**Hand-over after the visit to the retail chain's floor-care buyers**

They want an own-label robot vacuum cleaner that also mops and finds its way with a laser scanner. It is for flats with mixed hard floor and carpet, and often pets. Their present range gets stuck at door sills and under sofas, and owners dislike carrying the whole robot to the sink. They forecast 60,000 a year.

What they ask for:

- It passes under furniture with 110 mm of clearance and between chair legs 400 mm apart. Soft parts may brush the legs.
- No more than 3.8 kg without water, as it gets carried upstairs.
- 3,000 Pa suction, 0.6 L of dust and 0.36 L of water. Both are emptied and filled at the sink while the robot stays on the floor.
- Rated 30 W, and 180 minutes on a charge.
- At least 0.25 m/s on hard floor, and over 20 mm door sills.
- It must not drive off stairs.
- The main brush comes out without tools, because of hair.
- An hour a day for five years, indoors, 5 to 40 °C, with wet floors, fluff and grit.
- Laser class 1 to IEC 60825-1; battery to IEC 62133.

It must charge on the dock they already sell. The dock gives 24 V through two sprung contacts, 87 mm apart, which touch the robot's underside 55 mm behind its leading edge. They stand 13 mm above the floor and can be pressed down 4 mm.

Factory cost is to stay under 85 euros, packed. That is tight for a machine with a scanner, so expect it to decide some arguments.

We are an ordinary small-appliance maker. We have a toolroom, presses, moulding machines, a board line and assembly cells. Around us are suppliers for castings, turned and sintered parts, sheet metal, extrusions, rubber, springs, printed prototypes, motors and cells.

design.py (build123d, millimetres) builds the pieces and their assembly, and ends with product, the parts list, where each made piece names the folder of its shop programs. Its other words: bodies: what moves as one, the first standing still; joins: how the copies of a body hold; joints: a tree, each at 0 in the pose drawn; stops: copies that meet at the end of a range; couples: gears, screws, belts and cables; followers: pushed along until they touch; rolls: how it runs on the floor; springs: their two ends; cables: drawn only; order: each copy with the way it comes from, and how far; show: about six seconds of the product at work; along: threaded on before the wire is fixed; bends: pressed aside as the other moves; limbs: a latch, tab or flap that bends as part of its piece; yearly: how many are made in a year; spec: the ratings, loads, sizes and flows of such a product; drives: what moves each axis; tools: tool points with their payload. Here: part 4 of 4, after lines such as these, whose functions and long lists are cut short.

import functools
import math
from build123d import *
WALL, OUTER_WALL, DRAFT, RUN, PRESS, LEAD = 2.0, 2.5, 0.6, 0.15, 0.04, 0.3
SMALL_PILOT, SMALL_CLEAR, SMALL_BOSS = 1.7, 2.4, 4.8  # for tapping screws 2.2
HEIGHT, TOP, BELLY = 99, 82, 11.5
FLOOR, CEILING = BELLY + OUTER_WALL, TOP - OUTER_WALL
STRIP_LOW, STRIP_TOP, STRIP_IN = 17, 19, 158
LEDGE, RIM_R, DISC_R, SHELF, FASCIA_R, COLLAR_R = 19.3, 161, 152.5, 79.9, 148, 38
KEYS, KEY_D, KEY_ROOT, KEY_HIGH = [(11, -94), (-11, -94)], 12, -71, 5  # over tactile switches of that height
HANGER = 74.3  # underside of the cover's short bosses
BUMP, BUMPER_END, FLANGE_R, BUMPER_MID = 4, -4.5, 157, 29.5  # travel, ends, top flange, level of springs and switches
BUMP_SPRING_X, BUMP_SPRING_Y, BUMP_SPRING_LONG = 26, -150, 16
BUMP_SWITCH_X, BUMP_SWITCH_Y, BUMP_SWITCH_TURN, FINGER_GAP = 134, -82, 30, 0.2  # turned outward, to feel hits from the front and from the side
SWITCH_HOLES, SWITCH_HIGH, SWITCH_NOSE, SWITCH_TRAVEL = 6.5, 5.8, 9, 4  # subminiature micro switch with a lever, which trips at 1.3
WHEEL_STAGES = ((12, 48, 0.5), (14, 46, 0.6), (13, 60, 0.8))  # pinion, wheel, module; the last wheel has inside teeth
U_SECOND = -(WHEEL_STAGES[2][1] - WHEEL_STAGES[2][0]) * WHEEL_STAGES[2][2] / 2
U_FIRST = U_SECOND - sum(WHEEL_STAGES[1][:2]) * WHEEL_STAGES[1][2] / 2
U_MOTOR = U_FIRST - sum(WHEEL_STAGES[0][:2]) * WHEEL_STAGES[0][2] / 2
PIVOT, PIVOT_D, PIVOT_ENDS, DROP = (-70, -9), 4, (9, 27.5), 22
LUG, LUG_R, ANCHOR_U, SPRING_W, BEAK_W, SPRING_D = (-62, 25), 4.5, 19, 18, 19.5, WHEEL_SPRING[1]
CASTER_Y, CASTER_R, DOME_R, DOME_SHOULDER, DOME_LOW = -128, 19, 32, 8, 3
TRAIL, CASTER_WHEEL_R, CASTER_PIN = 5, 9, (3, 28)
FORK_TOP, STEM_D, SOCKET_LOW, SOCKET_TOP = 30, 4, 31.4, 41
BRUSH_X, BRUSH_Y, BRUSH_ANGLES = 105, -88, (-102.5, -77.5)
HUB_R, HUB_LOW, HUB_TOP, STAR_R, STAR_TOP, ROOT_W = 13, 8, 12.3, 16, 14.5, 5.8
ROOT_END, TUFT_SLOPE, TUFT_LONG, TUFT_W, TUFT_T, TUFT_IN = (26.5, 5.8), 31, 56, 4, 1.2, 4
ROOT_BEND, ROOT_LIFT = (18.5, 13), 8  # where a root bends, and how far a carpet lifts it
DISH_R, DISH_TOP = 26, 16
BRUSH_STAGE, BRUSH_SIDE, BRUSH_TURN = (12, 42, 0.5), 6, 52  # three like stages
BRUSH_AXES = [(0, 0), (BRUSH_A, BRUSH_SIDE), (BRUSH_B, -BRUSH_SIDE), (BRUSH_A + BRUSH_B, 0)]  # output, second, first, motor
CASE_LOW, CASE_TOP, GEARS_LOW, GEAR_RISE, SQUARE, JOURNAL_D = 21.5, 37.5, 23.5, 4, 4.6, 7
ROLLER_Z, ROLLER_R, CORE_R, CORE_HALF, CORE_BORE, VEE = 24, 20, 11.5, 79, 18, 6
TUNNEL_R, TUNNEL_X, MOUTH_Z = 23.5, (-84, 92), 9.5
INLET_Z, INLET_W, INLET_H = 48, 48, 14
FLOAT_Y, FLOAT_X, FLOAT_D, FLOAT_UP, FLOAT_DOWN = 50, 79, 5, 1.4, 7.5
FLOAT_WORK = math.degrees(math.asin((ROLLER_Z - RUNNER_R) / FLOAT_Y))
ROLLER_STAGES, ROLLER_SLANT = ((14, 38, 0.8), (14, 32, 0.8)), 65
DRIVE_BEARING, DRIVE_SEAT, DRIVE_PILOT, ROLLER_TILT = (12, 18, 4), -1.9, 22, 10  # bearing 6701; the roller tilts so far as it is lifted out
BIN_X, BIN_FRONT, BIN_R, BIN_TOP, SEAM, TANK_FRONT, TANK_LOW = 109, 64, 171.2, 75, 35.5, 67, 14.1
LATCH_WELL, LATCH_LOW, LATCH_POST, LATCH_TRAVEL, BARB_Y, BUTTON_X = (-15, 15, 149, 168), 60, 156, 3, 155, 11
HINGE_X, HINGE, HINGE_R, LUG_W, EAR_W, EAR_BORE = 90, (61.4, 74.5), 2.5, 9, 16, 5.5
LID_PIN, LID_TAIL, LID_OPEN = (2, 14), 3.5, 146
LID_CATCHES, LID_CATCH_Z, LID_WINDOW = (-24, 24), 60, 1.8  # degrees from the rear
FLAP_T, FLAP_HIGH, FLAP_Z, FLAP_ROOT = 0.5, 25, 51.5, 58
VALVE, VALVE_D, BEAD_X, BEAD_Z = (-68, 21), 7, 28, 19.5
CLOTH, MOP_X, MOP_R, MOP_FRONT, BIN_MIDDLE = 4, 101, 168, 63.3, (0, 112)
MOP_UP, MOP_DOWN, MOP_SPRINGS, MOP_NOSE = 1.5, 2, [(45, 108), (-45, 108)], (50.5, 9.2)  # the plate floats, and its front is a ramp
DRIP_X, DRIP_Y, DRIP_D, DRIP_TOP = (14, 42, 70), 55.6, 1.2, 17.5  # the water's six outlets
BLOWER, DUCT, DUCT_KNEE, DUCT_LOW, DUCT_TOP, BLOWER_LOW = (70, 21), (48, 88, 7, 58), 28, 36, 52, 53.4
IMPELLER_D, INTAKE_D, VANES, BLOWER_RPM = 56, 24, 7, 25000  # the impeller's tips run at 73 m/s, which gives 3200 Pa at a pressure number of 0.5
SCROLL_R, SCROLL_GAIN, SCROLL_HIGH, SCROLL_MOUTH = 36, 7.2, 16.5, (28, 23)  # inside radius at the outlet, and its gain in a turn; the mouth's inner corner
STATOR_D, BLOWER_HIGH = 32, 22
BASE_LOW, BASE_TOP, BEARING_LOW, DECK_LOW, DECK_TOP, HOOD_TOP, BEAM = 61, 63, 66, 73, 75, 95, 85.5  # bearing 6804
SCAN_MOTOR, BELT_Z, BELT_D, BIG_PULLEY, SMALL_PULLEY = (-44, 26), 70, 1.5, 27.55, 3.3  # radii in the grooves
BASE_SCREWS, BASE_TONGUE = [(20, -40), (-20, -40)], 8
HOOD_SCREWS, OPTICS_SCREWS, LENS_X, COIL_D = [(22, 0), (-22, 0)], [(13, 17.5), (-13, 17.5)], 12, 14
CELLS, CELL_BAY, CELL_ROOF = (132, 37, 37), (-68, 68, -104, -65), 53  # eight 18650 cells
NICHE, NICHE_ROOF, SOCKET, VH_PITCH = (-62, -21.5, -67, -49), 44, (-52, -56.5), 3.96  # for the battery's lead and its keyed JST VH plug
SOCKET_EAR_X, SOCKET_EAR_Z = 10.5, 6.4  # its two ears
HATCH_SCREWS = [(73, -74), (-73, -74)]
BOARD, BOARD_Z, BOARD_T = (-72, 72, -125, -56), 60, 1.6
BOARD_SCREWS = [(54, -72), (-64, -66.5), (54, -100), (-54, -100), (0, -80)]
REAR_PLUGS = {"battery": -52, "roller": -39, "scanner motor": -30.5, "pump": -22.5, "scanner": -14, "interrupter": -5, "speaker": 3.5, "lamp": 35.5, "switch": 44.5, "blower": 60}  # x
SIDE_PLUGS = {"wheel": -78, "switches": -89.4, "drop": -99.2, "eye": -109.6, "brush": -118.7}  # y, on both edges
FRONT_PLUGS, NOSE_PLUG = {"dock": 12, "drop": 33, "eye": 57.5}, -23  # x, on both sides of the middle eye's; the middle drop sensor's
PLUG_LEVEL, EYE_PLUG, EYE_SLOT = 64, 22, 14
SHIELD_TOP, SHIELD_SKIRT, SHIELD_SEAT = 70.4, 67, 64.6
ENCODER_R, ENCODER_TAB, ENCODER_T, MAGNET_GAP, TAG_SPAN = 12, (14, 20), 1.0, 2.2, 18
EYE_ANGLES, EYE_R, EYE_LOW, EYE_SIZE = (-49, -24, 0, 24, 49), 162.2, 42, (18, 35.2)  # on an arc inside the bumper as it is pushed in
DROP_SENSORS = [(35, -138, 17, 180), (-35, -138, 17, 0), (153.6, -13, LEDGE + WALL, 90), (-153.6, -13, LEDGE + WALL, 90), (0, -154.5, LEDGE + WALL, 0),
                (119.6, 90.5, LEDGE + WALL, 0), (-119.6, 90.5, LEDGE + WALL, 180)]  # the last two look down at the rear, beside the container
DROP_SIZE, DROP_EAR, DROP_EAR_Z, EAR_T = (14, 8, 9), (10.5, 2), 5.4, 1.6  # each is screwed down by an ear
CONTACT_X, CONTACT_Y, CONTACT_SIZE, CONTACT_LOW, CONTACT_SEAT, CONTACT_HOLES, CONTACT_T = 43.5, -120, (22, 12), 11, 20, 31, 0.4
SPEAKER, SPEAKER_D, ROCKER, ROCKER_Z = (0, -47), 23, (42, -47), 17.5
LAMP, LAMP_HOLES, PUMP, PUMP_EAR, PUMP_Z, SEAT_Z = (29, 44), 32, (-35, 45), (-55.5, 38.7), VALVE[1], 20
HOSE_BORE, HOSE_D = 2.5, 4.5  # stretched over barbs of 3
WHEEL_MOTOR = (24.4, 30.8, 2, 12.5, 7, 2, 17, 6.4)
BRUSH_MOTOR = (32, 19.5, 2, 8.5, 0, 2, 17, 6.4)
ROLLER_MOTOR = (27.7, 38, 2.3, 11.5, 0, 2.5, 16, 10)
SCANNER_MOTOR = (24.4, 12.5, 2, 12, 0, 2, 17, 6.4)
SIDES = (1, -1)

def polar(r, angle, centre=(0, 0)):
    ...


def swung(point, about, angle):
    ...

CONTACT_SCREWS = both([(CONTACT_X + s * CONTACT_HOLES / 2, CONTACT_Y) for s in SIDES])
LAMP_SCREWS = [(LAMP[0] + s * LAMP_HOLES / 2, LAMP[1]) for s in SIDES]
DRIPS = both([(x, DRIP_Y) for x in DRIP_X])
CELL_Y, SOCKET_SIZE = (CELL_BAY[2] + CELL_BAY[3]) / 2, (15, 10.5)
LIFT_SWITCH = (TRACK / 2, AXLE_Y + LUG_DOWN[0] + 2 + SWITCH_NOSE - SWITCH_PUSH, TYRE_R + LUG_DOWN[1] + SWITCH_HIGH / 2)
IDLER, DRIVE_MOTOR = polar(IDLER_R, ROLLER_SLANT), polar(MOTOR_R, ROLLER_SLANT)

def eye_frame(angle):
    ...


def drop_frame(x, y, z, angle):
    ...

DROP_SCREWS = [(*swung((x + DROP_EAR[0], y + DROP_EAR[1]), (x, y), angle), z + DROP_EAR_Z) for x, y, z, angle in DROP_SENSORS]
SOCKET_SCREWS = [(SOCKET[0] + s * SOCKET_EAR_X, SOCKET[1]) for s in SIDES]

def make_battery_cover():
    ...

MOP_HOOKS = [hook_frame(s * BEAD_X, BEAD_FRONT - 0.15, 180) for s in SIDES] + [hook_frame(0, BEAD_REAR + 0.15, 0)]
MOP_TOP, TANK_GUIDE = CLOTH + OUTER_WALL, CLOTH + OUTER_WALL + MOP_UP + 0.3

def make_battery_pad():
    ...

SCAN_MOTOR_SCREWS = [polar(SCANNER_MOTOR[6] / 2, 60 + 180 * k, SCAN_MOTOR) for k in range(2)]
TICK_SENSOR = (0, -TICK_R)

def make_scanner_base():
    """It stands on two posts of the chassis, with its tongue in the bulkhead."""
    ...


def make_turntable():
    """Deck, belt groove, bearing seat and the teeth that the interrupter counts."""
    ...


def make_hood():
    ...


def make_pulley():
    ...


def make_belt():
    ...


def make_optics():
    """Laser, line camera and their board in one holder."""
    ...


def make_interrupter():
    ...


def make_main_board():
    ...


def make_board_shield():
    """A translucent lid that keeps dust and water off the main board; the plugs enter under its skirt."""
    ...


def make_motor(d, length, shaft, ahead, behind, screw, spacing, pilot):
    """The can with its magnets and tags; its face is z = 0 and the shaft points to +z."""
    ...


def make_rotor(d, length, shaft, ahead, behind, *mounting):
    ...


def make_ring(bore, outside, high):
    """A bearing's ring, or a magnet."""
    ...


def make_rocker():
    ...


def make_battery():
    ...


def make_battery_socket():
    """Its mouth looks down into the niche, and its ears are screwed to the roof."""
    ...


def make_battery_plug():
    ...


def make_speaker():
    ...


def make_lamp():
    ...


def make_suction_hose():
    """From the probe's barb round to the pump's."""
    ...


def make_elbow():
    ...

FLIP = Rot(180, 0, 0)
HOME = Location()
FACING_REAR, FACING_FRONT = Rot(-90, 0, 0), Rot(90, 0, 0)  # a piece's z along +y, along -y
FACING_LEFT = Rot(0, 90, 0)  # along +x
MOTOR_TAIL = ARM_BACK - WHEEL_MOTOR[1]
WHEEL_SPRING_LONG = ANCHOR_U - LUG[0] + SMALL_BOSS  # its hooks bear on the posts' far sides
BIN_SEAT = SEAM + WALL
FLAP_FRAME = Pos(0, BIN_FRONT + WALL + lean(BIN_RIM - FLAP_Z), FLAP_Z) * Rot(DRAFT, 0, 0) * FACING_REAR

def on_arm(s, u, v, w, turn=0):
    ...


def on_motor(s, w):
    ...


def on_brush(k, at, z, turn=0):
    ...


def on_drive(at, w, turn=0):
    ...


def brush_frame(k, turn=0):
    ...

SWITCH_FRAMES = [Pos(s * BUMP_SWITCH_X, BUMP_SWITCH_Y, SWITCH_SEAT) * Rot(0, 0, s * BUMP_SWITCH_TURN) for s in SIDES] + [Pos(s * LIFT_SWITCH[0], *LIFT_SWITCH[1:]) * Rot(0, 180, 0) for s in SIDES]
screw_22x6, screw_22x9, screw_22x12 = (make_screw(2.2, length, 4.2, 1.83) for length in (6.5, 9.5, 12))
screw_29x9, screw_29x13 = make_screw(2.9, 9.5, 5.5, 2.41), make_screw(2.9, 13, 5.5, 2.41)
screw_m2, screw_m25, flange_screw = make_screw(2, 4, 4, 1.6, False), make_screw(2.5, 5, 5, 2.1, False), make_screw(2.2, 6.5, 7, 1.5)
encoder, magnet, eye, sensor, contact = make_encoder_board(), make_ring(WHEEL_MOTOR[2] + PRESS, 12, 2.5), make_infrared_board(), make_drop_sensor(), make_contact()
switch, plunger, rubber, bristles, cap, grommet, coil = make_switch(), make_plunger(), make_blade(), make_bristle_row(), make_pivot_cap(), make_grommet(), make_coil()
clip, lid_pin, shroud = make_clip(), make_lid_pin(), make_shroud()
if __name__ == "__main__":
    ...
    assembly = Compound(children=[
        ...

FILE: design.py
        Pos(0, PUMP[1]) * make_elbow(),  # Hose elbow-1
        HOME * make_suction_hose(),  # Suction hose-1
        Pos(PUMP[0] + 16.5, PUMP[1], PUMP_Z) * FACING_LEFT * make_ring(HOSE_BORE, HOSE_D, -PUMP[0] - 19.5),  # Drip hose-1
        HOME * make_scanner_base(),  # Scanner base-1
        *[Pos(*at, BASE_TOP) * screw_22x6 for at in BASE_SCREWS],  # Scanner screw
        Pos(*SCAN_MOTOR, BASE_LOW) * Rot(0, 0, -30) * make_motor(*SCANNER_MOTOR),  # Scanner motor-1
        Pos(*SCAN_MOTOR, BASE_LOW) * make_rotor(*SCANNER_MOTOR),  # Scanner rotor-1
        *[Pos(*at, BASE_TOP) * screw_m2 for at in SCAN_MOTOR_SCREWS],  # Scanner motor screw
        Pos(*SCAN_MOTOR) * make_pulley(),  # Pulley-1
        Pos(0, 0, BELT_Z) * make_belt(),  # Belt-1
        Pos(0, 0, BEARING_LOW) * make_ring(20, 23.8, 7),  # Scanner bearing inner-1
        Pos(0, 0, BEARING_LOW) * make_ring(24.2, 32, 7),  # Scanner bearing outer-1
        HOME * make_turntable(),  # Turntable-1
        HOME * make_hood(),  # Hood-1
        HOME * make_optics(),  # Optics-1
        *[Pos(*at, DECK_LOW) * FLIP * screw_22x6 for at in OPTICS_SCREWS + HOOD_SCREWS],  # Head screw
        Pos(0, 0, DECK_LOW - 4.5) * coil,  # Coil-1
        Pos(0, 0, DECK_TOP + 2) * FLIP * coil,  # Coil-2
        Pos(*TICK_SENSOR) * make_interrupter(),  # Interrupter-1
        Pos(0, CELL_Y, FLOOR + 0.6 + CELLS[2] / 2) * make_battery(),  # Battery-1
        Pos(0, CELL_Y, CELL_ROOF - 2) * make_battery_pad(),  # Battery pad-1
        Pos(*SOCKET, NICHE_ROOF) * make_battery_socket(),  # Battery socket-1
        *[Pos(*at, NICHE_ROOF + SOCKET_EAR_Z + EAR_T) * screw_22x6 for at in SOCKET_SCREWS],  # Socket screw
        Pos(*SOCKET, NICHE_ROOF) * make_battery_plug(),  # Battery plug-1
        HOME * make_battery_cover(),  # Battery cover-1
        *[Pos(*at, FLOOR + 0.5) * FLIP * screw_29x9 for at in HATCH_SCREWS],  # Battery screw
        Pos(0, 0, BOARD_Z) * make_main_board(),  # Main board-1
        HOME * make_board_shield(),  # Board shield-1
        *[Pos(*at, SHIELD_SEAT) * screw_22x9 for at in BOARD_SCREWS],  # Board screw
        *[eye_frame(a) * Pos(0, BOARD_T / 2, EYE_LOW) * FACING_FRONT * eye for a in EYE_ANGLES],  # Infrared board
        *[eye_frame(a) * Pos(0, -BOARD_T / 2, EYE_LOW) * FACING_FRONT * shroud for a in EYE_ANGLES],  # Shroud
        *[drop_frame(*at) * Pos(0, 0, at[2]) * sensor for at in DROP_SENSORS],  # Drop sensor
        *[Pos(x, y, z + EAR_T) * screw_22x6 for x, y, z in DROP_SCREWS],  # Sensor screw
        *[Pos(s * CONTACT_X, CONTACT_Y) * contact for s in SIDES],  # Charging plate
        *[Pos(*at, CONTACT_SEAT + CONTACT_T) * screw_22x6 for at in CONTACT_SCREWS],  # Contact screw
        Pos(*SPEAKER, FLOOR + 1) * make_speaker(),  # Speaker-1
        Pos(*ROCKER, ROCKER_Z) * FLIP * make_rocker(),  # Power switch-1
        Pos(*LAMP, SEAT_Z) * make_lamp(),  # UV lamp-1
        *[Pos(*at, SEAT_Z + 1.6) * screw_22x6 for at in LAMP_SCREWS],  # Lamp screw
    ])


# ---------------------------------------------------------------- The product
UP, DOWN, FRONT, REAR, LEFT, RIGHT = [0, 0, 1], [0, 0, -1], [0, -1, 0], [0, 1, 0], [1, 0, 0], [-1, 0, 0]
SHELL, BLACK, WHITE, GREY = "#242424 plastic", "#161616 plastic", "white plastic", "#4a4a4a plastic"
HANDS = [(1, 1, "left", "Left"), (2, -1, "right", "Right")]  # copy number, side, names


def made(material, finish, *names, **more):
    return {name: {"folder": name.lower().replace(" ", "_"), "material": material, "finish": finish, **more} for name in names}


def bought(what, *names, **more):
    return {name: {"bought": what, **more} for name in names}


def motor_pieces(what, name, sizes, grams):
    d, spacing = sizes[5:7]
    tapped = [{"male": False, "d": d, "pitch": 0.4 if d == 2 else 0.45, "from": [0, s * spacing / 2, 0], "to": [0, s * spacing / 2, -3.5]} for s in SIDES]
    return {**bought(what, f"{name} motor", material="steel", finish="zinc steel", grams=0.7 * grams, threads=tapped),
            **bought(what, f"{name} rotor", material="steel", finish="steel", grams=0.3 * grams)}


def copies(name, count, group=1):
    """The copies of a piece; with a group number, that side's share of them."""
    return [f"{name}-{(group - 1) * count + k + 1}" for k in range(count)]


def spot(place):
    return [round(c, 3) for c in place.position]


def hinge(name, on, at, axis, **more):
    return {"name": name, "type": "hinge", "on": on, "moves": name, "at": list(at), "axis": axis, **more}


def slide(name, on, at, axis, travel, **more):
    return {"name": name, "type": "slide", "on": on, "moves": name, "at": list(at), "axis": axis, "range": [0, travel], **more}


def gearing(follows, drive, ratio, *between):
    return {"follows": follows, "drive": drive, "ratio": ratio, "between": list(between)}


def put(names, way=None, travel=40, **more):
    return {"put": [names] if isinstance(names, str) else names, **({"from": list(way), "travel": travel} if way else {}), **more}


def group(name, *steps):
    return {"group": name, "steps": list(steps)}


pieces = {
    **made("ABS", SHELL, "Chassis", "Battery cover", "Brush hub", "Roller guard"),
    **made("PC-ABS", SHELL, "Top cover", "Fascia", "Bumper", "Bumper strip", "Turret guard", "Keys"),
    **made("PC", "#101012 plastic", "Window"),
    **made("PC", "clear", "Board shield"),
    **made("ABS", BLACK, "Roller housing", "Roller core", "Drive end", "Idle end", "Duct", "Scanner base", "Turntable", "Hood", "Mop plate", "Latch", "Drip rail", "Shroud"),
    **made("PC", "#30343a plastic", "Tank", "Bin", "Bin lid", "Latch cover"),
    **made("PA6-GF30", BLACK, "Left wheel housing", "Right wheel housing", "Left arm", "Right arm", "Left arm cover", "Right arm cover", "Brush case", "Brush lid", "Drive case", "Drive cover"),
    **made("PA6", BLACK, "Wheel", "Caster wheel"),
    **made("acetal (POM)", WHITE, "First gear", "Second gear", "Brush gear", "Brush shaft", "Idler gear", "Roller gear", "Pulley", "Pivot cap", "Bearing cap"),
    **made("acetal (POM)", "#2c2c2c plastic", "Caster fork"),
    **made("rubber NR", "black rubber", "Blade"),
    **made("TPU", "black rubber", "Tyre"),
    **made("rubber EPDM", "black rubber", "Scraper", "Inlet flap"),
    **made("TPE", "black rubber", "Brush star"),
    **made("silicone", "grey rubber", "Fill plug", "Bellows"),  # 40 Shore A
    **made("foam", "black foam", "Blower gasket", "Inlet gasket", "Outlet gasket", "Filter gasket", "Lid gasket", "Battery pad", "Filter foam"),
    **made("felt", "grey felt", "Felt ring", "Mop cloth"),
    **made("cold-heading steel C10C", "zinc steel", "Axle", "Pivot pin", "Caster stem", "Caster pin", "Roller pin", "Lid pin"),
    **made("stainless steel 304", "stainless steel", "Bumper spring", "Latch spring", "Mop spring"),
    **made("spring steel", "steel", "Wheel spring"),
    **made("brass C260", "nickel", "Charging plate"),
    **made("FR4", "green plastic", "Main board", "Encoder board", "Infrared board"),
    **bought("TAPPING 2.2x6.5", "Guard screw", "Key screw", "Strip screw", "Drive cover screw", "Pump screw", "Head screw", "Contact screw", "Lamp screw", "Scanner screw", "Sensor screw", "Socket screw"),
    **bought("TAPPING 2.2x12", "Switch screw"),
    **bought("TAPPING 2.2x9.5", "Arm screw", "Hub screw", "Drive screw", "Board screw"),
    **bought("TAPPING 2.9x9.5", "Housing screw", "Cap screw", "Duct screw", "Battery screw"),
    **bought("TAPPING 2.9x13", "Cover screw", "Brush case screw"),
    **bought("flange-head tapping screw 2.2 x 6.5", "Anchor screw", "Blower screw", material="steel", finish="zinc steel", grams=0.5,
             threads=[{"male": True, "d": 2.2, "pitch": -0.99, "from": [0, 0, 0], "to": [0, 0, -6.5]}]),
    **bought("ISO7045 M2x4", "Wheel motor screw", "Brush motor screw", "Scanner motor screw"),  # these and the next are set in thread-locker
    **bought("ISO7045 M2.5x5", "Roller motor screw"),
    **bought("ISO2338 2.5x14", "First gear pin"), **bought("ISO2338 2.5x22", "Second gear pin"), **bought("ISO2338 2x18", "Brush pin"),
    **bought("ISO2338 3x14", "Idler pin"), **bought("DIN6799 3.2", "Caster clip", "Wheel clip"),
    **bought("BEARING 685", "Wheel bearing inner", "Wheel bearing outer"),
    **bought("BEARING 683", "Roller bearing inner", "Roller bearing outer"),
    **bought("BEARING 6804", "Scanner bearing inner", "Scanner bearing outer"),
    **bought("sealed ball bearing 6701-2RS, 12 x 18 x 4", "Drive bearing inner", "Drive bearing outer", material="bearing steel 100Cr6", finish="steel", grams=1.5),
    **motor_pieces("DC motor 370, 14.4 V 2.5 W 5000 rpm, double shaft", "Wheel", WHEEL_MOTOR, 55),
    **motor_pieces("DC motor 500, 14.4 V 1 W 6000 rpm", "Brush", BRUSH_MOTOR, 48),
    **motor_pieces("DC motor 385, 14.4 V 10 W 8000 rpm", "Roller", ROLLER_MOTOR, 80),
    **motor_pieces("DC motor 300, 5 V 0.3 W 2100 rpm, knurled shaft", "Scanner", SCANNER_MOTOR, 22),
    **bought("brass motor pinion, module 0.5, 12 teeth, bore 2", "Wheel pinion", "Brush pinion", material="brass", finish="brass"),
    **bought("brass motor pinion, module 0.8, 14 teeth, bore 2.3", "Roller pinion", material="brass", finish="brass"),
    **bought("eight-pole encoder magnet 12 x 2.5", "Encoder magnet", material="ferrite", finish="dark grey plastic", grams=1.3),
    **bought("blower with brushless motor and driver, 14.4 V 20 W 25000 rpm 3200 Pa", "Blower", material="PBT-GF30", finish=GREY, grams=115),
    **bought("blower with brushless motor and driver, 14.4 V 20 W 25000 rpm 3200 Pa", "Impeller", material="PBT-GF30", finish=GREY, grams=25),
    **bought("micro switch 30 V 0.1 A, sprung lever", "Switch", material="PBT-GF30", finish=BLACK, grams=0.7),
    **bought("micro switch 30 V 0.1 A, sprung lever", "Plunger", material="acetal (POM)", finish="red plastic", grams=0.1),
    **bought("SWITCH rocker", "Power switch"),
    **bought("lithium-ion battery pack 14.4 V 6800 mAh, 4S2P 18650, with protection board, thermistor and lead", "Battery", material="PVC", finish="#1d55d6 plastic", grams=400),
    **bought("keyed panel socket with two screw ears, JST VH, three ways, 30 V 10 A", "Battery socket", material="PA6", finish=WHITE, grams=2),
    **bought("keyed plug on the pack's lead, JST VH, three ways, 30 V 10 A", "Battery plug", material="PA6", finish=WHITE, grams=1.5),
    **bought("infrared drop sensor module 3.3 V, with a screw ear", "Drop sensor", material="PC", finish="#101012 plastic", grams=2),
    **bought("speaker 23 mm 8 ohm 0.5 W", "Speaker", material="steel", finish="zinc steel", grams=5),
    **bought("UV-C LED lamp module 14.4 V 0.5 W", "UV lamp", material="aluminium", finish="aluminium", grams=5),
    **bought("micro diaphragm pump 5 V 0.5 W with check valves", "Pump", material="PP", finish=WHITE, grams=16),
    **bought("barbed bulkhead fitting with probe, 3 mm", "Water probe", material="PC", finish=WHITE),
    **bought("barbed elbow, 3 mm", "Hose elbow", material="PC", finish=WHITE),
    **bought("silicone hose 2.5 x 4.5", "Suction hose", "Drip hose", material="silicone", finish="clear", tube=HOSE_D),
    **bought("self-closing silicone tank valve, 7 mm", "Tank valve", material="silicone", finish="grey rubber"),
    **bought("anti-vibration grommet 6.5 x 1.5", "Rubber mount", material="rubber", finish="black rubber"),
    **bought("pleated filter cassette H11, 70 x 35 x 10", "Pleated filter", material="PP", finish=WHITE, grams=7),
    **bought("framed nylon mesh 70 x 35", "Mesh", material="PA6", finish=GREY),
    **bought("nylon bristle tuft 60 long", "Tuft", material="PA6", finish="#1c1c1c plastic", flexible=True),
    **bought("nylon bristle strip 154 long", "Bristle row", material="PA6", finish=GREY),
    **bought("round rubber belt 1.5 x 200", "Belt", material="rubber", finish="black rubber"),
    **bought("laser triangulation range module 5 V 1 W, class 1, with rectifier for its coil", "Optics", material="PC", finish=BLACK, grams=22),
    **bought("wireless power coil 5 V with infrared data link", "Coil", material="ferrite", finish="copper", grams=3),
    **bought("slotted photo interrupter 3.3 V", "Interrupter", material="PC", finish=BLACK, grams=0.4),
}

HOUSING, ROLLER_AT = "roller housing", [0, 0, ROLLER_Z]
DRAWN_OUT, LID_LIMBS, HOOK_BEND = 130, ("left lid hook", "right lid hook"), 5
ROLLER_PARTS = ["Roller core-1", *copies("Blade", 2), *copies("Bristle row", 2), "Drive end-1", "Idle end-1", "Roller pin-1", "Roller bearing inner-1"]
bodies = {
    "frame": ["Chassis-1"],
    "bumper": ["Bumper-1", "Window-1", "Bumper strip-1", *copies("Strip screw", 8)],
    "caster": ["Caster fork-1", "Caster stem-1", "Caster clip-1", "Caster pin-1"],
    "caster wheel": ["Caster wheel-1"],
    HOUSING: ["Roller housing-1", "Roller guard-1", "Scraper-1", "Drive case-1", "Drive cover-1", *copies("Drive screw", 2), "Drive cover screw-1", "Roller motor-1", *copies("Roller motor screw", 2),
              "Idler pin-1", "Bearing cap-1", "Roller bearing outer-1", "Drive bearing outer-1"],
    "roller": [*ROLLER_PARTS, "Roller gear-1", "Drive bearing inner-1"],
    "roller idler": ["Idler gear-1"],
    "roller rotor": ["Roller rotor-1", "Roller pinion-1"],
    "blower": ["Impeller-1"],
    "scanner": ["Turntable-1", "Hood-1", "Optics-1", *copies("Head screw", 4), "Coil-2", "Scanner bearing outer-1"],
    "scanner rotor": ["Scanner rotor-1", "Pulley-1"],
    "container": ["Tank-1", "Bin-1", *copies("Lid pin", 2), "Inlet flap-1", "Latch cover-1", "Latch spring-1", "Filter gasket-1", "Pleated filter-1", "Filter foam-1", "Mesh-1", "Fill plug-1", "Tank valve-1",
                  *copies("Mop spring", 2)],
    "lid": ["Bin lid-1", "Lid gasket-1"],
    "mop": ["Mop plate-1", "Mop cloth-1"],
    "latch": ["Latch-1"],
}
joints = [
    slide("bumper", "frame", [0, -RIM_R, STRIP_TOP], REAR, BUMP),  # an oblique hit also yaws it and shifts it sideways
    hinge("caster", "frame", [0, CASTER_Y, (SOCKET_LOW + SOCKET_TOP) / 2], UP),
    hinge("caster wheel", "caster", [0, CASTER_Y + TRAIL, CASTER_WHEEL_R], LEFT),
    hinge(HOUSING, "frame", [0, FLOAT_Y, ROLLER_Z], LEFT, range=[-FLOAT_UP, FLOAT_DOWN], holds_by="load", lifted=True),
    hinge("roller", HOUSING, ROLLER_AT, LEFT),
    hinge("roller idler", HOUSING, spot(on_drive(IDLER, 7)), LEFT),
    hinge("roller rotor", HOUSING, spot(on_drive(DRIVE_MOTOR, 0)), LEFT),
    hinge("blower", "frame", [*BLOWER, BLOWER_LOW + 18], DOWN),
    hinge("scanner", "frame", [0, 0, BELT_Z], UP),
    hinge("scanner rotor", "frame", [*SCAN_MOTOR, BASE_LOW], UP),
    slide("container", "frame", [0, BIN_FRONT + 30, FLOOR], REAR, DRAWN_OUT, comes_out=True, after={"latch": LATCH_TRAVEL}),
    slide("latch", "container", [0, LATCH_POST, BIN_TOP - 8], DOWN, LATCH_TRAVEL),
    hinge("lid", "container", [0, *HINGE], LEFT, range=[0, LID_OPEN], holds_by=["Bin lid-1", "Bin-1"], after={"latch": LATCH_TRAVEL, "container": DRAWN_OUT, **dict.fromkeys(LID_LIMBS, HOOK_BEND)}),
    slide("mop", "container", [0, MOP_SPRINGS[0][1], TANK_GUIDE + 2], UP, MOP_UP, range=[-MOP_DOWN, MOP_UP], holds_by="load", lifted=True),
]
stops = [
    {"joint": "bumper", "at": 0, "between": ["Bumper strip-1", "Chassis-1"]}, {"joint": "bumper", "at": BUMP, "between": ["Bumper strip-1", "Chassis-1"]},
    {"joint": HOUSING, "at": -FLOAT_UP, "between": ["Roller guard-1", "Chassis-1"]}, {"joint": HOUSING, "at": FLOAT_DOWN, "between": ["Roller housing-1", "Chassis-1"]},
    {"joint": "latch", "at": 0, "between": ["Latch-1", "Latch cover-1"]}, {"joint": "latch", "at": LATCH_TRAVEL, "between": ["Latch-1", "Bin-1"]},
    *[{"joint": "lid", "at": at, "between": ["Bin lid-1", "Bin-1"]} for at in (0, LID_OPEN)],
    {"joint": "mop", "at": MOP_UP, "between": ["Mop plate-1", "Tank-1"]},
    {"joint": "mop", "at": -MOP_DOWN, "between": ["mop hook 1", "Tank-1"]},
]
couples = [
    gearing("roller idler", "roller", -ROLLER_STAGES[1][1] / ROLLER_STAGES[1][0], "Idler gear-1", "Roller gear-1"),
    gearing("roller rotor", "roller idler", -ROLLER_STAGES[0][1] / ROLLER_STAGES[0][0], "Roller pinion-1", "Idler gear-1"),
    {"follows": "scanner rotor", "drive": "scanner", "between": ["Pulley-1", "Turntable-1"], "belt": "Belt-1"},
]
drives = [
    {"joint": "roller", "by": ["Roller motor-1", "Roller rotor-1"], "rated": 0.06, "peak": 0.25, "speed": 7800},
    {"joint": "blower", "by": ["Blower-1", "Impeller-1"], "rated": 0.006, "peak": 0.012, "speed": 6 * BLOWER_RPM},
    {"joint": "scanner", "by": ["Scanner motor-1", "Scanner rotor-1"], "rated": 0.004, "peak": 0.015, "speed": 1800},
]
springs = [{"copy": "Latch spring-1", "from": ["container", [0, LATCH_POST, BIN_SEAT]], "to": ["latch", [0, LATCH_POST, BIN_TOP - WALL]]}]
springs += [{"copy": name, "from": ["mop", [*at, MOP_TOP]], "to": ["container", [*at, TANK_LOW]]} for name, at in zip(copies("Mop spring", 2), MOP_SPRINGS)]
limbs = [{"name": name, "of": "Keys-1", "box": [[x - 8, y - 8, BOARD_Z], [x + 8, KEY_ROOT - 3, TOP + 1]], "at": [x, KEY_ROOT - 3, HANGER - 0.6], "axis": LEFT, "range": [0, 1.3]}  # 0.2 of play and the switch's 0.25
         for name, (x, y) in zip(("start key", "home key"), KEYS)]
limbs += [{"name": name, "of": "Bin lid-1", "box": [[x - 7, y - 5, LID_CATCH_Z - 7], [x + 7, y + 5, BIN_TOP - 3.2]], "at": [x, y, BIN_TOP - 3.2], "axis": [*polar(1, a), 0], "range": [0, HOOK_BEND]}
          for name, a in zip(LID_LIMBS, LID_CATCHES) for x, y in [polar(BIN_R + 1.8, 90 + a)]]
limbs += [{"name": f"mop hook {n}", "of": "Mop plate-1", "box": [[x - 6, y - 2.2, MOP_TOP + 0.2], [x + 6, y + 2.2, BEAD_Z + MOP_DOWN + 7]], "at": [x, y, MOP_TOP + 0.2],
           "axis": RIGHT if y > BIN_MIDDLE[1] else LEFT, "range": [0, HOOK_BEND - 1.5]} for n, frame in enumerate(MOP_HOOKS, 1) for x, y, _ in [spot(frame * Pos(0, 1))]]
limbs.append({"name": "inlet flap", "of": "Inlet flap-1", "box": [[-INLET_W, FLAP_Z - FLAP_ROOT, -1], [INLET_W, FLAP_HIGH, 1]], "at": spot(FLAP_FRAME * Pos(0, FLAP_Z - FLAP_ROOT, FLAP_T / 2)), "axis": LEFT, "range": [0, 70]})
followers = []
joins = [
    ["Fascia-1", "Top cover-1", "glue"], ["Window-1", "Bumper-1", "weld"], ["Caster stem-1", "Caster fork-1", "press"], ["Caster pin-1", "Caster fork-1", "press"],
    ["Caster clip-1", "Caster stem-1", "snap"],
    ["Roller guard-1", "Roller housing-1", "snap"], ["Scraper-1", "Roller guard-1", "glue"], ["Bellows-1", "Chassis-1", "snap"], ["Idler pin-1", "Drive case-1", "press"],
    ["Roller pinion-1", "Roller rotor-1", "press"], ["Drive end-1", "Roller core-1", "weld"], ["Idle end-1", "Roller core-1", "weld"], ["Roller pin-1", "Idle end-1", "press"],
    ["Roller bearing inner-1", "Roller pin-1", "press"], ["Roller bearing outer-1", "Bearing cap-1", "press"],
    ["Drive bearing inner-1", "Roller gear-1", "press"], ["Drive bearing outer-1", "Drive case-1", "press"],
    *[[name, "Roller core-1", "snap"] for name in copies("Blade", 2)], *[[name, "Roller core-1", "glue"] for name in copies("Bristle row", 2)],
    ["Inlet gasket-1", "Chassis-1", "glue"], ["Filter gasket-1", "Bin-1", "glue"], ["Outlet gasket-1", "Chassis-1", "glue"], ["Blower gasket-1", "Duct-1", "glue"], ["Battery pad-1", "Chassis-1", "glue"],
    ["Bin-1", "Tank-1", "weld"], ["Latch cover-1", "Bin-1", "weld"], ["Fill plug-1", "Bin-1", "press"], ["Tank valve-1", "Tank-1", "snap"],
    *[[name, "Bin-1", "press"] for name in copies("Lid pin", 2)], ["Inlet flap-1", "Bin-1", "glue"], ["Lid gasket-1", "Bin lid-1", "glue"],
    ["Mop cloth-1", "Mop plate-1", "glue"],  # self-adhesive hook-and-loop tape
    *[[name, "Chassis-1", "glue"] for name in ("Water probe-1", "Speaker-1")],
    ["Drip rail-1", "Chassis-1", "weld"], ["Hose elbow-1", "Drip rail-1", "glue"], ["Battery plug-1", "Battery socket-1", "press"],
    *[[*pair, "glue"] for pair in zip(copies("Shroud", 5), copies("Infrared board", 5))],
    ["Power switch-1", "Chassis-1", "press"],  # it snaps in by its own spring clips
    ["Suction hose-1", "Water probe-1", "press"], ["Suction hose-1", "Pump-1", "press"], ["Drip hose-1", "Pump-1", "press"], ["Drip hose-1", "Hose elbow-1", "press"],
    *[[name, "Blower-1", "press"] for name in copies("Rubber mount", 3)],  # buttoned into the ears
    ["Scanner bearing inner-1", "Scanner base-1", "glue"], ["Scanner bearing outer-1", "Turntable-1", "glue"], ["Pulley-1", "Scanner rotor-1", "press"],
    ["Coil-1", "Scanner base-1", "glue"], ["Coil-2", "Optics-1", "glue"], ["Interrupter-1", "Scanner base-1", "glue"],
]
modules, brushes = [], []

for n, s, side, Side in HANDS:
    arm, wheel_name, brush, out, inward = f"{side} arm", f"{side} wheel", f"{side} brush", [s, 0, 0], [-s, 0, 0]
    c = lambda name: f"{name}-{n}"
    inner, outer, gears, pins = (copies(name, 2, n) for name in ("Wheel bearing inner", "Wheel bearing outer", "Brush gear", "Brush pin"))
    tufts, lift = copies("Tuft", 3, n), [f"Switch-{n + 2}", f"Plunger-{n + 2}"]
    bodies |= {
        arm: [f"{Side} arm-1", f"{Side} arm cover-1", *copies("Arm screw", 3, n), c("Wheel motor"), *copies("Wheel motor screw", 2, n), c("Encoder board"), c("First gear pin"), c("Second gear pin"),
              c("Axle"), c("Wheel clip"), *inner],
        wheel_name: [c("Wheel"), c("Tyre"), *outer],
        f"{side} second gear": [c("Second gear")], f"{side} first gear": [c("First gear")],
        f"{side} wheel rotor": [c("Wheel rotor"), c("Wheel pinion"), c("Encoder magnet")],
        brush: [c("Brush shaft"), c("Brush hub"), c("Brush star"), *tufts, c("Hub screw")],
        f"{side} lower gear": gears[:1], f"{side} upper gear": gears[1:], f"{side} brush rotor": [c("Brush rotor"), c("Brush pinion")],
        f"{side} bump switch": [c("Plunger")], f"{side} lift switch": lift[1:],
    }
    wheel_train = [wheel_name, f"{side} second gear", f"{side} first gear", f"{side} wheel rotor"]
    brush_train = [brush, f"{side} lower gear", f"{side} upper gear", f"{side} brush rotor"]
    joints += [
        hinge(arm, "frame", spot(on_arm(s, *PIVOT, SPRING_W)), LEFT, range=[-DROP, 0], lifted=True),
        *[hinge(name, arm, spot(on_arm(s, u, 0, w)), LEFT) for name, u, w in zip(wheel_train, (0, U_SECOND, U_FIRST, U_MOTOR), (0, 14, 18, 5))],
        *[hinge(name, "frame", spot(on_brush(n - 1, at, z)), UP) for name, at, z in zip(brush_train, BRUSH_AXES, (CASE_LOW, 27, 31, CASE_TOP + 5))],
        *[slide(f"{side} {name} switch", "frame", spot(SWITCH_FRAMES[k] * Pos(0, -4, SWITCH_HIGH / 2)), [*polar(1, 90 + turn), 0], SWITCH_TRAVEL)
          for name, k, turn in (("bump", n - 1, s * BUMP_SWITCH_TURN), ("lift", n + 1, 0))],
    ]
    stops += [{"joint": arm, "at": at, "between": [f"{Side} arm-1", f"{Side} wheel housing-1"]} for at in (0, -DROP)]
    wheel_gears, brush_gears = [c("Wheel"), c("Second gear"), c("First gear"), c("Wheel pinion")], [c("Brush shaft"), *gears, c("Brush pinion")]
    for k, (small, large, _) in enumerate(WHEEL_STAGES[::-1]):
        couples += [gearing(wheel_train[k + 1], wheel_train[k], large / small * (-1 if k else 1), wheel_gears[k + 1], wheel_gears[k]),
                    gearing(brush_train[k + 1], brush_train[k], -BRUSH_STAGE[1] / BRUSH_STAGE[0], brush_gears[k + 1], brush_gears[k])]
    followers += [{"joint": f"{side} bump switch", "between": [c("Plunger"), "Bumper-1"], "toward": -1}, {"joint": f"{side} lift switch", "between": [lift[1], f"{Side} arm-1"], "toward": -1}]
    drives += [{"joint": wheel_name, "by": [c("Wheel motor"), c("Wheel rotor")], "rated": 0.2, "peak": 0.6, "speed": 490},
               {"joint": brush, "by": [c("Brush motor"), c("Brush rotor")], "rated": 0.04, "peak": 0.15, "speed": 840}]
    hooked = LUG[0] - SMALL_BOSS / 2
    springs += [
        {"copy": c("Wheel spring"), "from": [arm, spot(on_arm(s, hooked, LUG[1], SPRING_W))], "to": ["frame", spot(on_arm(s, hooked + WHEEL_SPRING_LONG, LUG[1], SPRING_W))]},
        {"copy": c("Bumper spring"), "from": ["frame", [s * BUMP_SPRING_X, BUMP_SPRING_Y, BUMPER_MID]], "to": ["bumper", [s * BUMP_SPRING_X, BUMP_SPRING_Y - BUMP_SPRING_LONG, BUMPER_MID]]},
    ]
    for k, name in enumerate(tufts):  # on a carpet the rubber roots give, and the bristles rise under the belly
        corners = [swung((r, y), (0, 0), 120 * k) for r in (ROOT_BEND[0], ROOT_END[0] + 2) for y in (-ROOT_W / 2 - 0.1, ROOT_W / 2 + 0.1)]
        box = [[pick(x for x, _ in corners), pick(y for _, y in corners), z] for pick, z in ((min, 0), (max, DISH_TOP))]
        limbs.append({"name": f"{side} root {k + 1}", "of": c("Brush star"), "box": box, "at": spot(brush_frame(n - 1, 120 * k) * Pos(ROOT_BEND[0], 0, ROOT_BEND[1])),
                      "axis": [*polar(1, BRUSH_ANGLES[n - 1] + 120 * k - 90), 0], "range": [0, ROOT_LIFT], "with": [name]})
    joins += [
        [c("Pivot pin"), f"{Side} wheel housing-1", "press"], [c("Axle"), f"{Side} arm-1", "press"], [c("Wheel clip"), c("Axle"), "snap"], [c("Tyre"), c("Wheel"), "overmould"], *[[name, c("Wheel"), "press"] for name in outer],
        [c("First gear pin"), f"{Side} arm cover-1", "press"], [c("Second gear pin"), f"{Side} arm cover-1", "press"], [c("Encoder board"), c("Wheel motor"), "solder"],
        [c("Wheel pinion"), c("Wheel rotor"), "press"], [c("Encoder magnet"), c("Wheel rotor"), "glue"], [c("Brush pinion"), c("Brush rotor"), "press"],
        *[[name, c("Brush case"), "press"] for name in pins], [c("Brush star"), c("Brush hub"), "press"], *[[name, c("Brush star"), "overmould"] for name in tufts],
    ]
    modules += [
        group(f"{side} wheel set", put(c("Wheel")), put(c("Tyre"), in_place="poured"), put([inner[0], outer[0]], inward, 15), put([inner[1], outer[1]], out, 15)),  # the tyre is injected round the wheel
        group(f"{side} wheel motor", put([c("Wheel motor"), c("Wheel rotor")]), put(c("Encoder board"), inward, 12), put(c("Encoder magnet"), inward, 8)),
        group(f"{side} pinned cover", put(f"{Side} arm cover-1"), put([c("First gear pin"), c("Second gear pin")], inward, 25)),
        group(f"{side} gear arm", put(f"{Side} arm-1"), put(c("Axle"), inward, 15), put(f"@{side} wheel motor", inward, 30), put(copies("Wheel motor screw", 2, n), out, 20), put(c("Wheel pinion"), out, 10),
              put(c("Second gear"), out, 30), put(c("First gear"), out, 20), put(f"@{side} pinned cover", out, 25), put(copies("Arm screw", 3, n), out, 15), put(f"@{side} wheel set", inward, 40), put(c("Wheel clip"), FRONT, 8)),
        group(f"{side} wheel module", put(f"{Side} wheel housing-1"), put(lift, DOWN), put([f"Switch screw-{n + 2}", c("Anchor screw")], DOWN, 50), put(f"@{side} gear arm", DOWN, 60),
              put(c("Pivot pin"), out, 32), put(c("Wheel spring"), UP, 25)),
        put(f"@{side} wheel module", UP, 90), put(copies("Housing screw", 3, n), UP, 70),
        group(f"{side} brush motor", put([c("Brush motor"), c("Brush rotor")]), put(c("Brush lid"), DOWN, 20), put(copies("Brush motor screw", 2, n), DOWN, 15), put(c("Brush pinion"), DOWN, 10)),
        group(f"{side} brush drive", put(c("Brush case")), put(pins, UP, 25), put(c("Brush shaft"), UP, 30), put(gears[0], UP, 20), put(gears[1], UP, 20), put(f"@{side} brush motor", UP, 20)),
        put(c("Felt ring"), UP, 70), put(f"@{side} brush drive", UP, 80), put(copies("Brush case screw", 3, n), UP, 60),
    ]
    brushes += [group(f"{side} side brush", put([c("Brush star"), *tufts]), put(c("Brush hub"), DOWN, 40)), put(f"@{side} side brush", DOWN, 30), put(c("Hub screw"), DOWN, 50)]

order = [
    put("Chassis-1"),
    group("caster set", put("Caster fork-1"), put("Caster stem-1", UP, 15), put("Caster wheel-1", DOWN, 25), put("Caster pin-1", LEFT, 35)),
    put("@caster set", DOWN, 45), put("Caster clip-1", RIGHT, 10),
    put("Drip rail-1", UP, 80),
    put([*copies("Drop sensor", 7), *copies("Charging plate", 2), "Speaker-1", "UV lamp-1", "Pump-1", "Hose elbow-1", "Battery socket-1"], UP, 80),
    put([*copies("Contact screw", 4), *copies("Lamp screw", 2), *copies("Sensor screw", 7), *copies("Socket screw", 2), "Pump screw-1"], UP, 70),
    put("Power switch-1", DOWN, 30), put("Water probe-1", REAR, 120),
    put(["Suction hose-1", "Drip hose-1"], in_place="threaded"),  # bent and pushed onto their barbs
    *modules,
    group("output set", put("Roller gear-1"), put(["Drive bearing inner-1", "Drive bearing outer-1"], LEFT, 10)),
    group("roller motor set", put(["Roller motor-1", "Roller rotor-1"]), put("Drive case-1", RIGHT, 20), put(copies("Roller motor screw", 2), RIGHT, 20), put("Roller pinion-1", RIGHT, 15),
          put("Idler pin-1", RIGHT, 20), put("@output set", RIGHT, 20), put("Idler gear-1", RIGHT, 20), put("Drive cover-1", RIGHT, 15), put("Drive cover screw-1", RIGHT, 15)),
    group("roller module", put("Roller housing-1"), put("@roller motor set", RIGHT, 55), put(copies("Drive screw", 2), RIGHT, 20)),
    put("@roller module", UP, 80), put(copies("Pivot cap", 2), UP, 70), put(copies("Cap screw", 2), UP, 70), put("Bellows-1", REAR, 140),
    put("Duct-1", path=[[0, -3.4, 0], [0, 0, 50]]), put(copies("Duct screw", 2), UP, 50), put("Blower gasket-1", UP), put(["Inlet gasket-1", "Outlet gasket-1"], REAR, 120),
    group("blower set", put(["Blower-1", "Impeller-1"]), put(copies("Rubber mount", 3), UP, 20)), put("@blower set", UP), put(copies("Blower screw", 3), UP),
    put(["Switch-1", "Plunger-1"], UP, 60), put(["Switch-2", "Plunger-2"], UP, 60), put(copies("Switch screw", 2), UP, 60),
    *[step for n, a in enumerate(EYE_ANGLES, 1) for step in (group(f"eye {n}", put(f"Infrared board-{n}"), put(f"Shroud-{n}", (*polar(1, a - 90), 0), 10)), put(f"@eye {n}", UP, 45))],
    put("Main board-1", UP, 30), put("Board shield-1", UP, 30), put(copies("Board screw", 5), UP, 30),
    group("mop", put("Mop plate-1"), put("Mop cloth-1", DOWN, 10)),
    group("lid set", put("Bin lid-1"), put("Lid gasket-1", DOWN, 25)),
    group("drawer", put("Tank-1"), put("Tank valve-1", FRONT, 10), put("Bin-1", UP, 10), put("Fill plug-1", UP, 20), put("Inlet flap-1", path=[[0, 3, 0], [0, 0, 45]]), put("Latch spring-1", UP, 45), put("Latch-1", UP, 25),
          put("Latch cover-1", UP, 15), put("Filter gasket-1", UP, 45), put("Pleated filter-1", UP, 45), put("Mesh-1", UP, 45), put("Filter foam-1", UP, 45), put("@lid set", UP, 25),
          put("Lid pin-1", LEFT, 25), put("Lid pin-2", RIGHT, 25), put(copies("Mop spring", 2), DOWN, 15), put("@mop", DOWN, 25)),
    put("@drawer", REAR, 120),
    group("optical head", put("Optics-1"), put("Coil-2", DOWN, 10)),
    group("scanner head", put("Turntable-1"), put(["Scanner bearing inner-1", "Scanner bearing outer-1"], DOWN, 15), put("@optical head", UP, 10), put("Hood-1", UP, 25),
          put(copies("Head screw", 4), DOWN, 20)),
    group("scanner unit", put("Scanner base-1"), put(["Scanner motor-1", "Scanner rotor-1"], DOWN, 20), put(copies("Scanner motor screw", 2), UP, 20),
          put(["Pulley-1", "Coil-1", "Interrupter-1"], UP, 20), put("@scanner head", UP, 20), put("Belt-1", in_place="wound")),  # the belt is stretched on
    put("@scanner unit", path=[[0, -3, 0], [0, 0, 50]]), put(copies("Scanner screw", 2), UP, 50),  # every lead is plugged in before the cover goes on
    group("cover set", put("Top cover-1"), put("Fascia-1", UP, 10), put(["Turret guard-1", "Keys-1"], DOWN, 70), put(copies("Guard screw", 3) + copies("Key screw", 2), DOWN, 60)),
    put("@cover set", UP, 60), put(copies("Cover screw", 6), DOWN, 110),
    put(copies("Bumper spring", 2), FRONT, 25),
    group("bumper set", put("Bumper-1"), put("Window-1", REAR, 180)), put("@bumper set", FRONT, 180), put("Bumper strip-1", DOWN), put(copies("Strip screw", 8), DOWN),
    put("Battery pad-1", DOWN, 70), put(["Battery-1", "Battery plug-1"], DOWN, 70), put("Battery cover-1", DOWN), put(copies("Battery screw", 2), DOWN),
    group("bearing set", put("Bearing cap-1"), put(["Roller bearing inner-1", "Roller bearing outer-1"], RIGHT, 12)),
    group("roller set", put("Roller core-1"), put("Blade-1", UP, 15), put("Blade-2", DOWN, 15), put("Bristle row-1", REAR, 15), put("Bristle row-2", FRONT, 15), put("Drive end-1", RIGHT, 15),
          put("Idle end-1", LEFT, 15), put("Roller pin-1", LEFT, 20), put("@bearing set", LEFT, 15)),
    put("@roller set", turn={"at": [TUNNEL_X[0], 0, MOUTH_Z], "axis": REAR, "angle": ROLLER_TILT - 2}, path=[[6.5, 0, -0.9], [0, 0, -60]]),
    group("guard set", put("Roller guard-1"), put("Scraper-1", DOWN, 10)), put("@guard set", turn={"at": [0, -TUNNEL_R - 0.15, ROLLER_Z + 0.1], "axis": RIGHT, "angle": 15}, path=[[0, -2, 0], [0, 0, -40]]),
    *brushes,
]


def lead(d, colour, *corners, to="frame", carried=0):
    """A cable along straight runs, bent on a little over three diameters; its end, and so many points before it, move with the body `to`."""
    corners = [Vector(corner) for corner in corners]
    ways = [(b - a).normalized() for a, b in zip(corners, corners[1:])]
    through = [(corners[0], ways[0])]
    for corner, before, after in zip(corners[1:], ways, ways[1:]):
        setback = 3.2 * d * math.tan(math.radians(before.get_angle(after)) / 2)
        through += [(corner - before * setback, before), (corner + after * setback, after)]
    through.append((corners[-1], ways[-1]))
    owners = ["frame"] * (len(through) - 1 - carried) + [to] * (1 + carried)
    return {"d": d, "finish": f"{colour} plastic", "through": [[body, *([round(c, 3) for c in v] for v in pair)] for body, pair in zip(owners, through)]}


def twin(d, apart, *corners):
    """A red and a black wire side by side."""
    return [lead(d, colour, *(Vector(corner) + Vector(apart) * s * (d + 0.3) / 2 for corner in corners)) for colour, s in zip(("red", "black"), SIDES)]


def rear_plug(name, out, pin=0):
    """A plug's mouth, and the corner that its lead runs straight out to."""
    return [(REAR_PLUGS[name] + pin, BOARD[3] + y, PLUG_LEVEL) for y in (0, out)]


def side_plug(name, s, out, pin=0):
    return [(s * (BOARD[1] + x), SIDE_PLUGS[name] + pin, PLUG_LEVEL) for x in (0, out)]


def front_plug(name, s, out):
    return [(s * FRONT_PLUGS[name], BOARD[2] - y, PLUG_LEVEL) for y in (0, out)]


def into(place, *offsets):
    """The last corners of a lead, measured from the terminal that it ends on."""
    return [tuple(a + b for a, b in zip(place, offset)) for offset in (*offsets, (0, 0, 0))]


def into_eye(angle, run):
    return [spot(eye_frame(angle) * Pos(0, BOARD_T / 2 + 3.6 + back, EYE_LOW + EYE_PLUG)) for back in (run, 0)]


def tags(frame, length):
    """A motor's two terminals."""
    return [spot(frame * Pos(s * TAG_SPAN / 2, 0, -length - 2)) for s in SIDES]


#   14.4 V, 2.8 A (6.6 A with roller and wheels jammed): battery with its own protection and thermistor -> keyed plug, three wires -> 8 A slow fuse -> power switch, two wires.
#     Its plugs are JST VH, 10 A. The switch cuts every drive, on the dock too.
#   24 V, 1.2 A: dock -> two charging plates, a wire each -> LT3652HV charger -> 16.6 V at 1.25 A to the battery's side of the switch.
#   5 V, 2 A: AP63205 from 14.4 V.   3.3 V: an AMS1117 from 5 V each for the sensors with the motor controller, and for the Linux module that maps and plans.
# Loads and sensors
#   Wheel motors, 14.4 V: a DRV8870 bridge each, limited to 1 A; two wires and the Hall switch's three cores to the encoder board. There are no brakes.
#   Roller motor, 14.4 V 0.7 A (2.5 A at stall, on a JST XH plug of 3 A), and brush motors, 14.4 V 0.1 A: an AO3400A each, with diode and shunt; two wires to the tags.
#   Blower, 14.4 V 1.4 A: its own driver; four cores for supply, speed and tacho.
#   Scanner motor and pump, 5 V, and lamp, 14.4 V: an AO3400A each; two cores.   Speaker: PAM8302 on 5 V; two cores.
#   Range module, 1 W: a DRV8838 on 5 V drives the fixed coil through a resonant capacitor, and the head's coil feeds the module's rectifier; the data come back as light. Three cores.
#   Interrupter, 3.3 V: three cores to a timer input.
#   Plugs of one series and pin count have one pin-out, so swapped leads do no harm.
#   Infrared boards (five cores) and drop sensors (four; each rear one shares the side one's plug), 3.3 V: analogue inputs.   Bump and lift switches: two cores to inputs. The keys press switches on the board.
ROLLER_TAGS = tags(on_drive(DRIVE_MOTOR, 0, ROLLER_SLANT), ROLLER_MOTOR[1])
SCAN_TAGS = tags(Pos(*SCAN_MOTOR, BASE_LOW) * Rot(0, 0, -30), SCANNER_MOTOR[1])
OVER_ROLLER = ROLLER_Z + TUNNEL_R + 3
BATTERY_WIRES = (("red", VH_PITCH), ("white", 0), ("black", -VH_PITCH))
cables = [
    *[lead(2, colour, *rear_plug("battery", 12, pin), *into((SOCKET[0] + pin, SOCKET[1] + SOCKET_SIZE[1] / 2 - 0.1, NICHE_ROOF + 5.5), (0, 7.35, 0))) for colour, pin in BATTERY_WIRES],
    *[lead(1.8, colour, *into((SOCKET[0] + pin, SOCKET[1], NICHE_ROOF - 12), (24 - pin, CELL_Y + CELLS[1] / 2 - SOCKET[1], pin / 1.6 - 5), (24 - pin, 0, pin / 1.6 - 5), (0, 0, pin / 1.6 - 12)))
      for colour, pin in BATTERY_WIRES],
    *[lead(2, "red", *rear_plug("switch", 9, s * VH_PITCH / 2), *into((ROCKER[0] + 3.5 * s, ROCKER[1], ROCKER_Z + 17), (0, 0, 12))) for s in SIDES],
    lead(1.6, "red", *rear_plug("roller", 6, -1.25), (-41, -43, 57), *into(ROLLER_TAGS[0], (8, -9, 3), (8, 0, 0)), to=HOUSING, carried=2),
    lead(1.6, "black", *rear_plug("roller", 4, 1.25), (-37, -42, 44), *into(ROLLER_TAGS[1], (8, -12, 2), (8, 0, 0)), to=HOUSING, carried=2),
    lead(1.2, "red", *rear_plug("scanner motor", 6, -1), (-31.5, -50, 55), (-30.5, -10, 55), *into(SCAN_TAGS[0], (-2, -17, 6), (-2, -9, 0))),
    lead(1.2, "black", *rear_plug("scanner motor", 6, 1), (-29.5, -50, 55), (-28.5, -16, 58), (-58, 8, 57), *into(SCAN_TAGS[1], (-9, -6, 0))),
    *twin(1.2, LEFT, *rear_plug("pump", 8), (-26, -46, OVER_ROLLER), (-26, -18, OVER_ROLLER), (-32, 6, OVER_ROLLER), *into((-32, PUMP[1], 2 * PUMP_Z - FLOOR), (0, -24, 12), (0, 0, 12))),
    lead(1.8, "white", *rear_plug("scanner", 8), (-14, -48, 52), *into((0, 0, DECK_LOW - 4.5), (0, 0, -16.5))),
    lead(1.8, "white", *rear_plug("interrupter", 8), (-5, -48, 52), *into((*TICK_SENSOR, BASE_LOW - 1), (0, 0, -8))),
    *twin(1.2, LEFT, *rear_plug("speaker", 9), (REAR_PLUGS["speaker"], SPEAKER[1], FLOOR + 7.5)),
    *twin(1.2, LEFT, *rear_plug("lamp", 8), (35.5, -48, OVER_ROLLER), (35.5, 12, OVER_ROLLER), *into((LAMP[0] + 4, LAMP[1], SEAT_Z + 1.6), (0, -19, 13), (0, 0, 13))),
    lead(3, "black", *rear_plug("blower", 24), *into((BLOWER[0], BLOWER[1] - STATOR_D / 2, BLOWER_LOW + SCROLL_HIGH + 2.5), (0, -24, 0))),
    lead(1.8, "white", (0, BOARD[2], PLUG_LEVEL), (0, BOARD[2] - 6, PLUG_LEVEL), (0, BOARD[2] - 15, PLUG_LEVEL - 6), *into_eye(0, 6)),
    lead(1.8, "white", (NOSE_PLUG, BOARD[2], PLUG_LEVEL), (NOSE_PLUG, BOARD[2] - 16, PLUG_LEVEL), *into((-3, DROP_SENSORS[4][1] + 2, DROP_SENSORS[4][2] + DROP_SIZE[2]), (0, 0, 14))),
]
for n, s, side, _ in HANDS:
    brush_tags = sorted(tags(on_brush(n - 1, BRUSH_AXES[3], CASE_TOP + WALL) * FLIP, BRUSH_MOTOR[1]), key=lambda tag: tag[1])
    front_drop, side_drop, rear_drop = ((s * x, y, z + DROP_SIZE[2]) for x, y, z, _ in (DROP_SENSORS[k] for k in (0, 2, 5)))
    cables += [
        *[lead(1.2, colour, *side_plug("wheel", s, 14 - pin, pin), (s * (90 - pin), -76 + pin, 73 - pin), *(spot(on_motor(s, MOTOR_TAIL - 3.1) * Pos(-pin, s * (ENCODER_TAB[1] + out))) for out in (20 - pin, 0)),
               to=f"{side} arm", carried=1) for colour, pin in (("red", 2), ("white", 0), ("black", -2))],
        *twin(1, UP, *side_plug("switches", s, 27.5, 1.25), (s * 99.5, -52, PLUG_LEVEL), *into((s * (LIFT_SWITCH[0] - 6.4), LIFT_SWITCH[1] - 1, LIFT_SWITCH[2] - SWITCH_HIGH / 2), (-s * 10.1, 0, 0))),
        *twin(1, REAR, *side_plug("switches", s, 40, -1.25), *(spot(SWITCH_FRAMES[n - 1] * Pos(0, y, SWITCH_HIGH / 2 + z)) for y, z in ((7, 16), (7, 0), (2, 0)))),
        lead(1.8, "white", *side_plug("drop", s, 8), (s * 90, -97, 69), (s * 143, -75, 69), (s * 151, -63, 62), *into(side_drop, (0, 0, 15))),
        lead(1.8, "white", *side_plug("drop", s, 8, 2.4), (s * 90, -94.5, 72.5), (s * 143, -73, 72.5), (s * 151, -62, 66), (s * 150, 50, 60), *into(rear_drop, (0, 0, 15))),
        lead(1.8, "white", *side_plug("eye", s, 14), *into_eye(s * EYE_ANGLES[4], 13)),
        lead(1.2, "red", *side_plug("brush", s, 2.5, -1), *into(brush_tags[0], (-s * 2.5, 0, 0))),
        lead(1.2, "black", *side_plug("brush", s, 4, 1), *into(brush_tags[1], (-s * 7, -7, 0))),
        lead(1.6, "red" if s > 0 else "black", *front_plug("dock", s, 8), *into((s * (CONTACT_X - 14), CONTACT_Y - 4.5, CONTACT_SEAT + CONTACT_T), (0, -5, 25), (0, 0, 12))),
        lead(1.8, "white", *front_plug("drop", s, 13), *into(front_drop, (0, 0, 14))),
        lead(1.8, "white", *front_plug("eye", s, 3), *into_eye(s * EYE_ANGLES[3], 8)),
    ]

product = {
    "name": "Robot vacuum cleaner and mop with laser scanner",
    "yearly": 60000,
    "pieces": pieces, "bodies": bodies, "joins": joins, "joints": joints, "stops": stops, "couples": couples, "followers": followers, "springs": springs, "limbs": limbs, "drives": drives,
    "bends": [["Bellows-1", "Roller housing-1"], *[[name, "Roller guard-1"] for name in copies("Tuft", 6)]],  # the bristles' tips pass under the lowered guard's skid
    "rolls": {"along": FRONT, "wheels": [["left wheel", "Tyre-1"], ["right wheel", "Tyre-2"], ["caster wheel", "Caster wheel-1"]]},
    "tools": [{"on": "Tank-1", "at": [*BIN_MIDDLE, (TANK_LOW + SEAM) / 2], "payload_kg": 0.36}],
    "cables": cables,
    "order": order,
    "show": [
        {"move": {HOUSING: FLOAT_WORK, "inlet flap": 70, "scanner": 180}, "seconds": 0.6},
        {"move": {"roll": 500, "left brush": -1080, "right brush": 1080, "roller": 2160, "blower": 7200, "scanner": 1620}, "seconds": 3.6, "steady": True},
        {"move": {"bumper": BUMP, "roll": 504, "left brush": -1170, "right brush": 1170, "roller": 2340, "blower": 7800, "scanner": 1740}, "seconds": 0.3, "steady": True},
        {"move": {"bumper": 0, "roll": 380, "left brush": -1620, "right brush": 1620, "roller": 3240, "blower": 10800, "scanner": 2340}, "seconds": 1.5, "steady": True},
    ],
    "spec": {
        "grams": 3350, "volts": 14.4, "watts": 30, "run_hours": 3,
        "flows": [{"of": "air", "bar": 0.03, "in": [0, 19, MOUTH_Z + 3], "out": [BLOWER[0] + SCROLL_MOUTH[0] - 3, BLOWER[1] + (SCROLL_MOUTH[1] + SCROLL_R) / 2, BLOWER_LOW + SCROLL_HIGH / 2], "open": {"inlet flap": 70}, "bore": 8},
                  {"of": "water", "bar": 0.1, "in": [VALVE[0], TANK_FRONT + 10, VALVE[1]], "out": [*DRIPS[-1], BELLY + 0.5], "bore": DRIP_D}],
    },
}
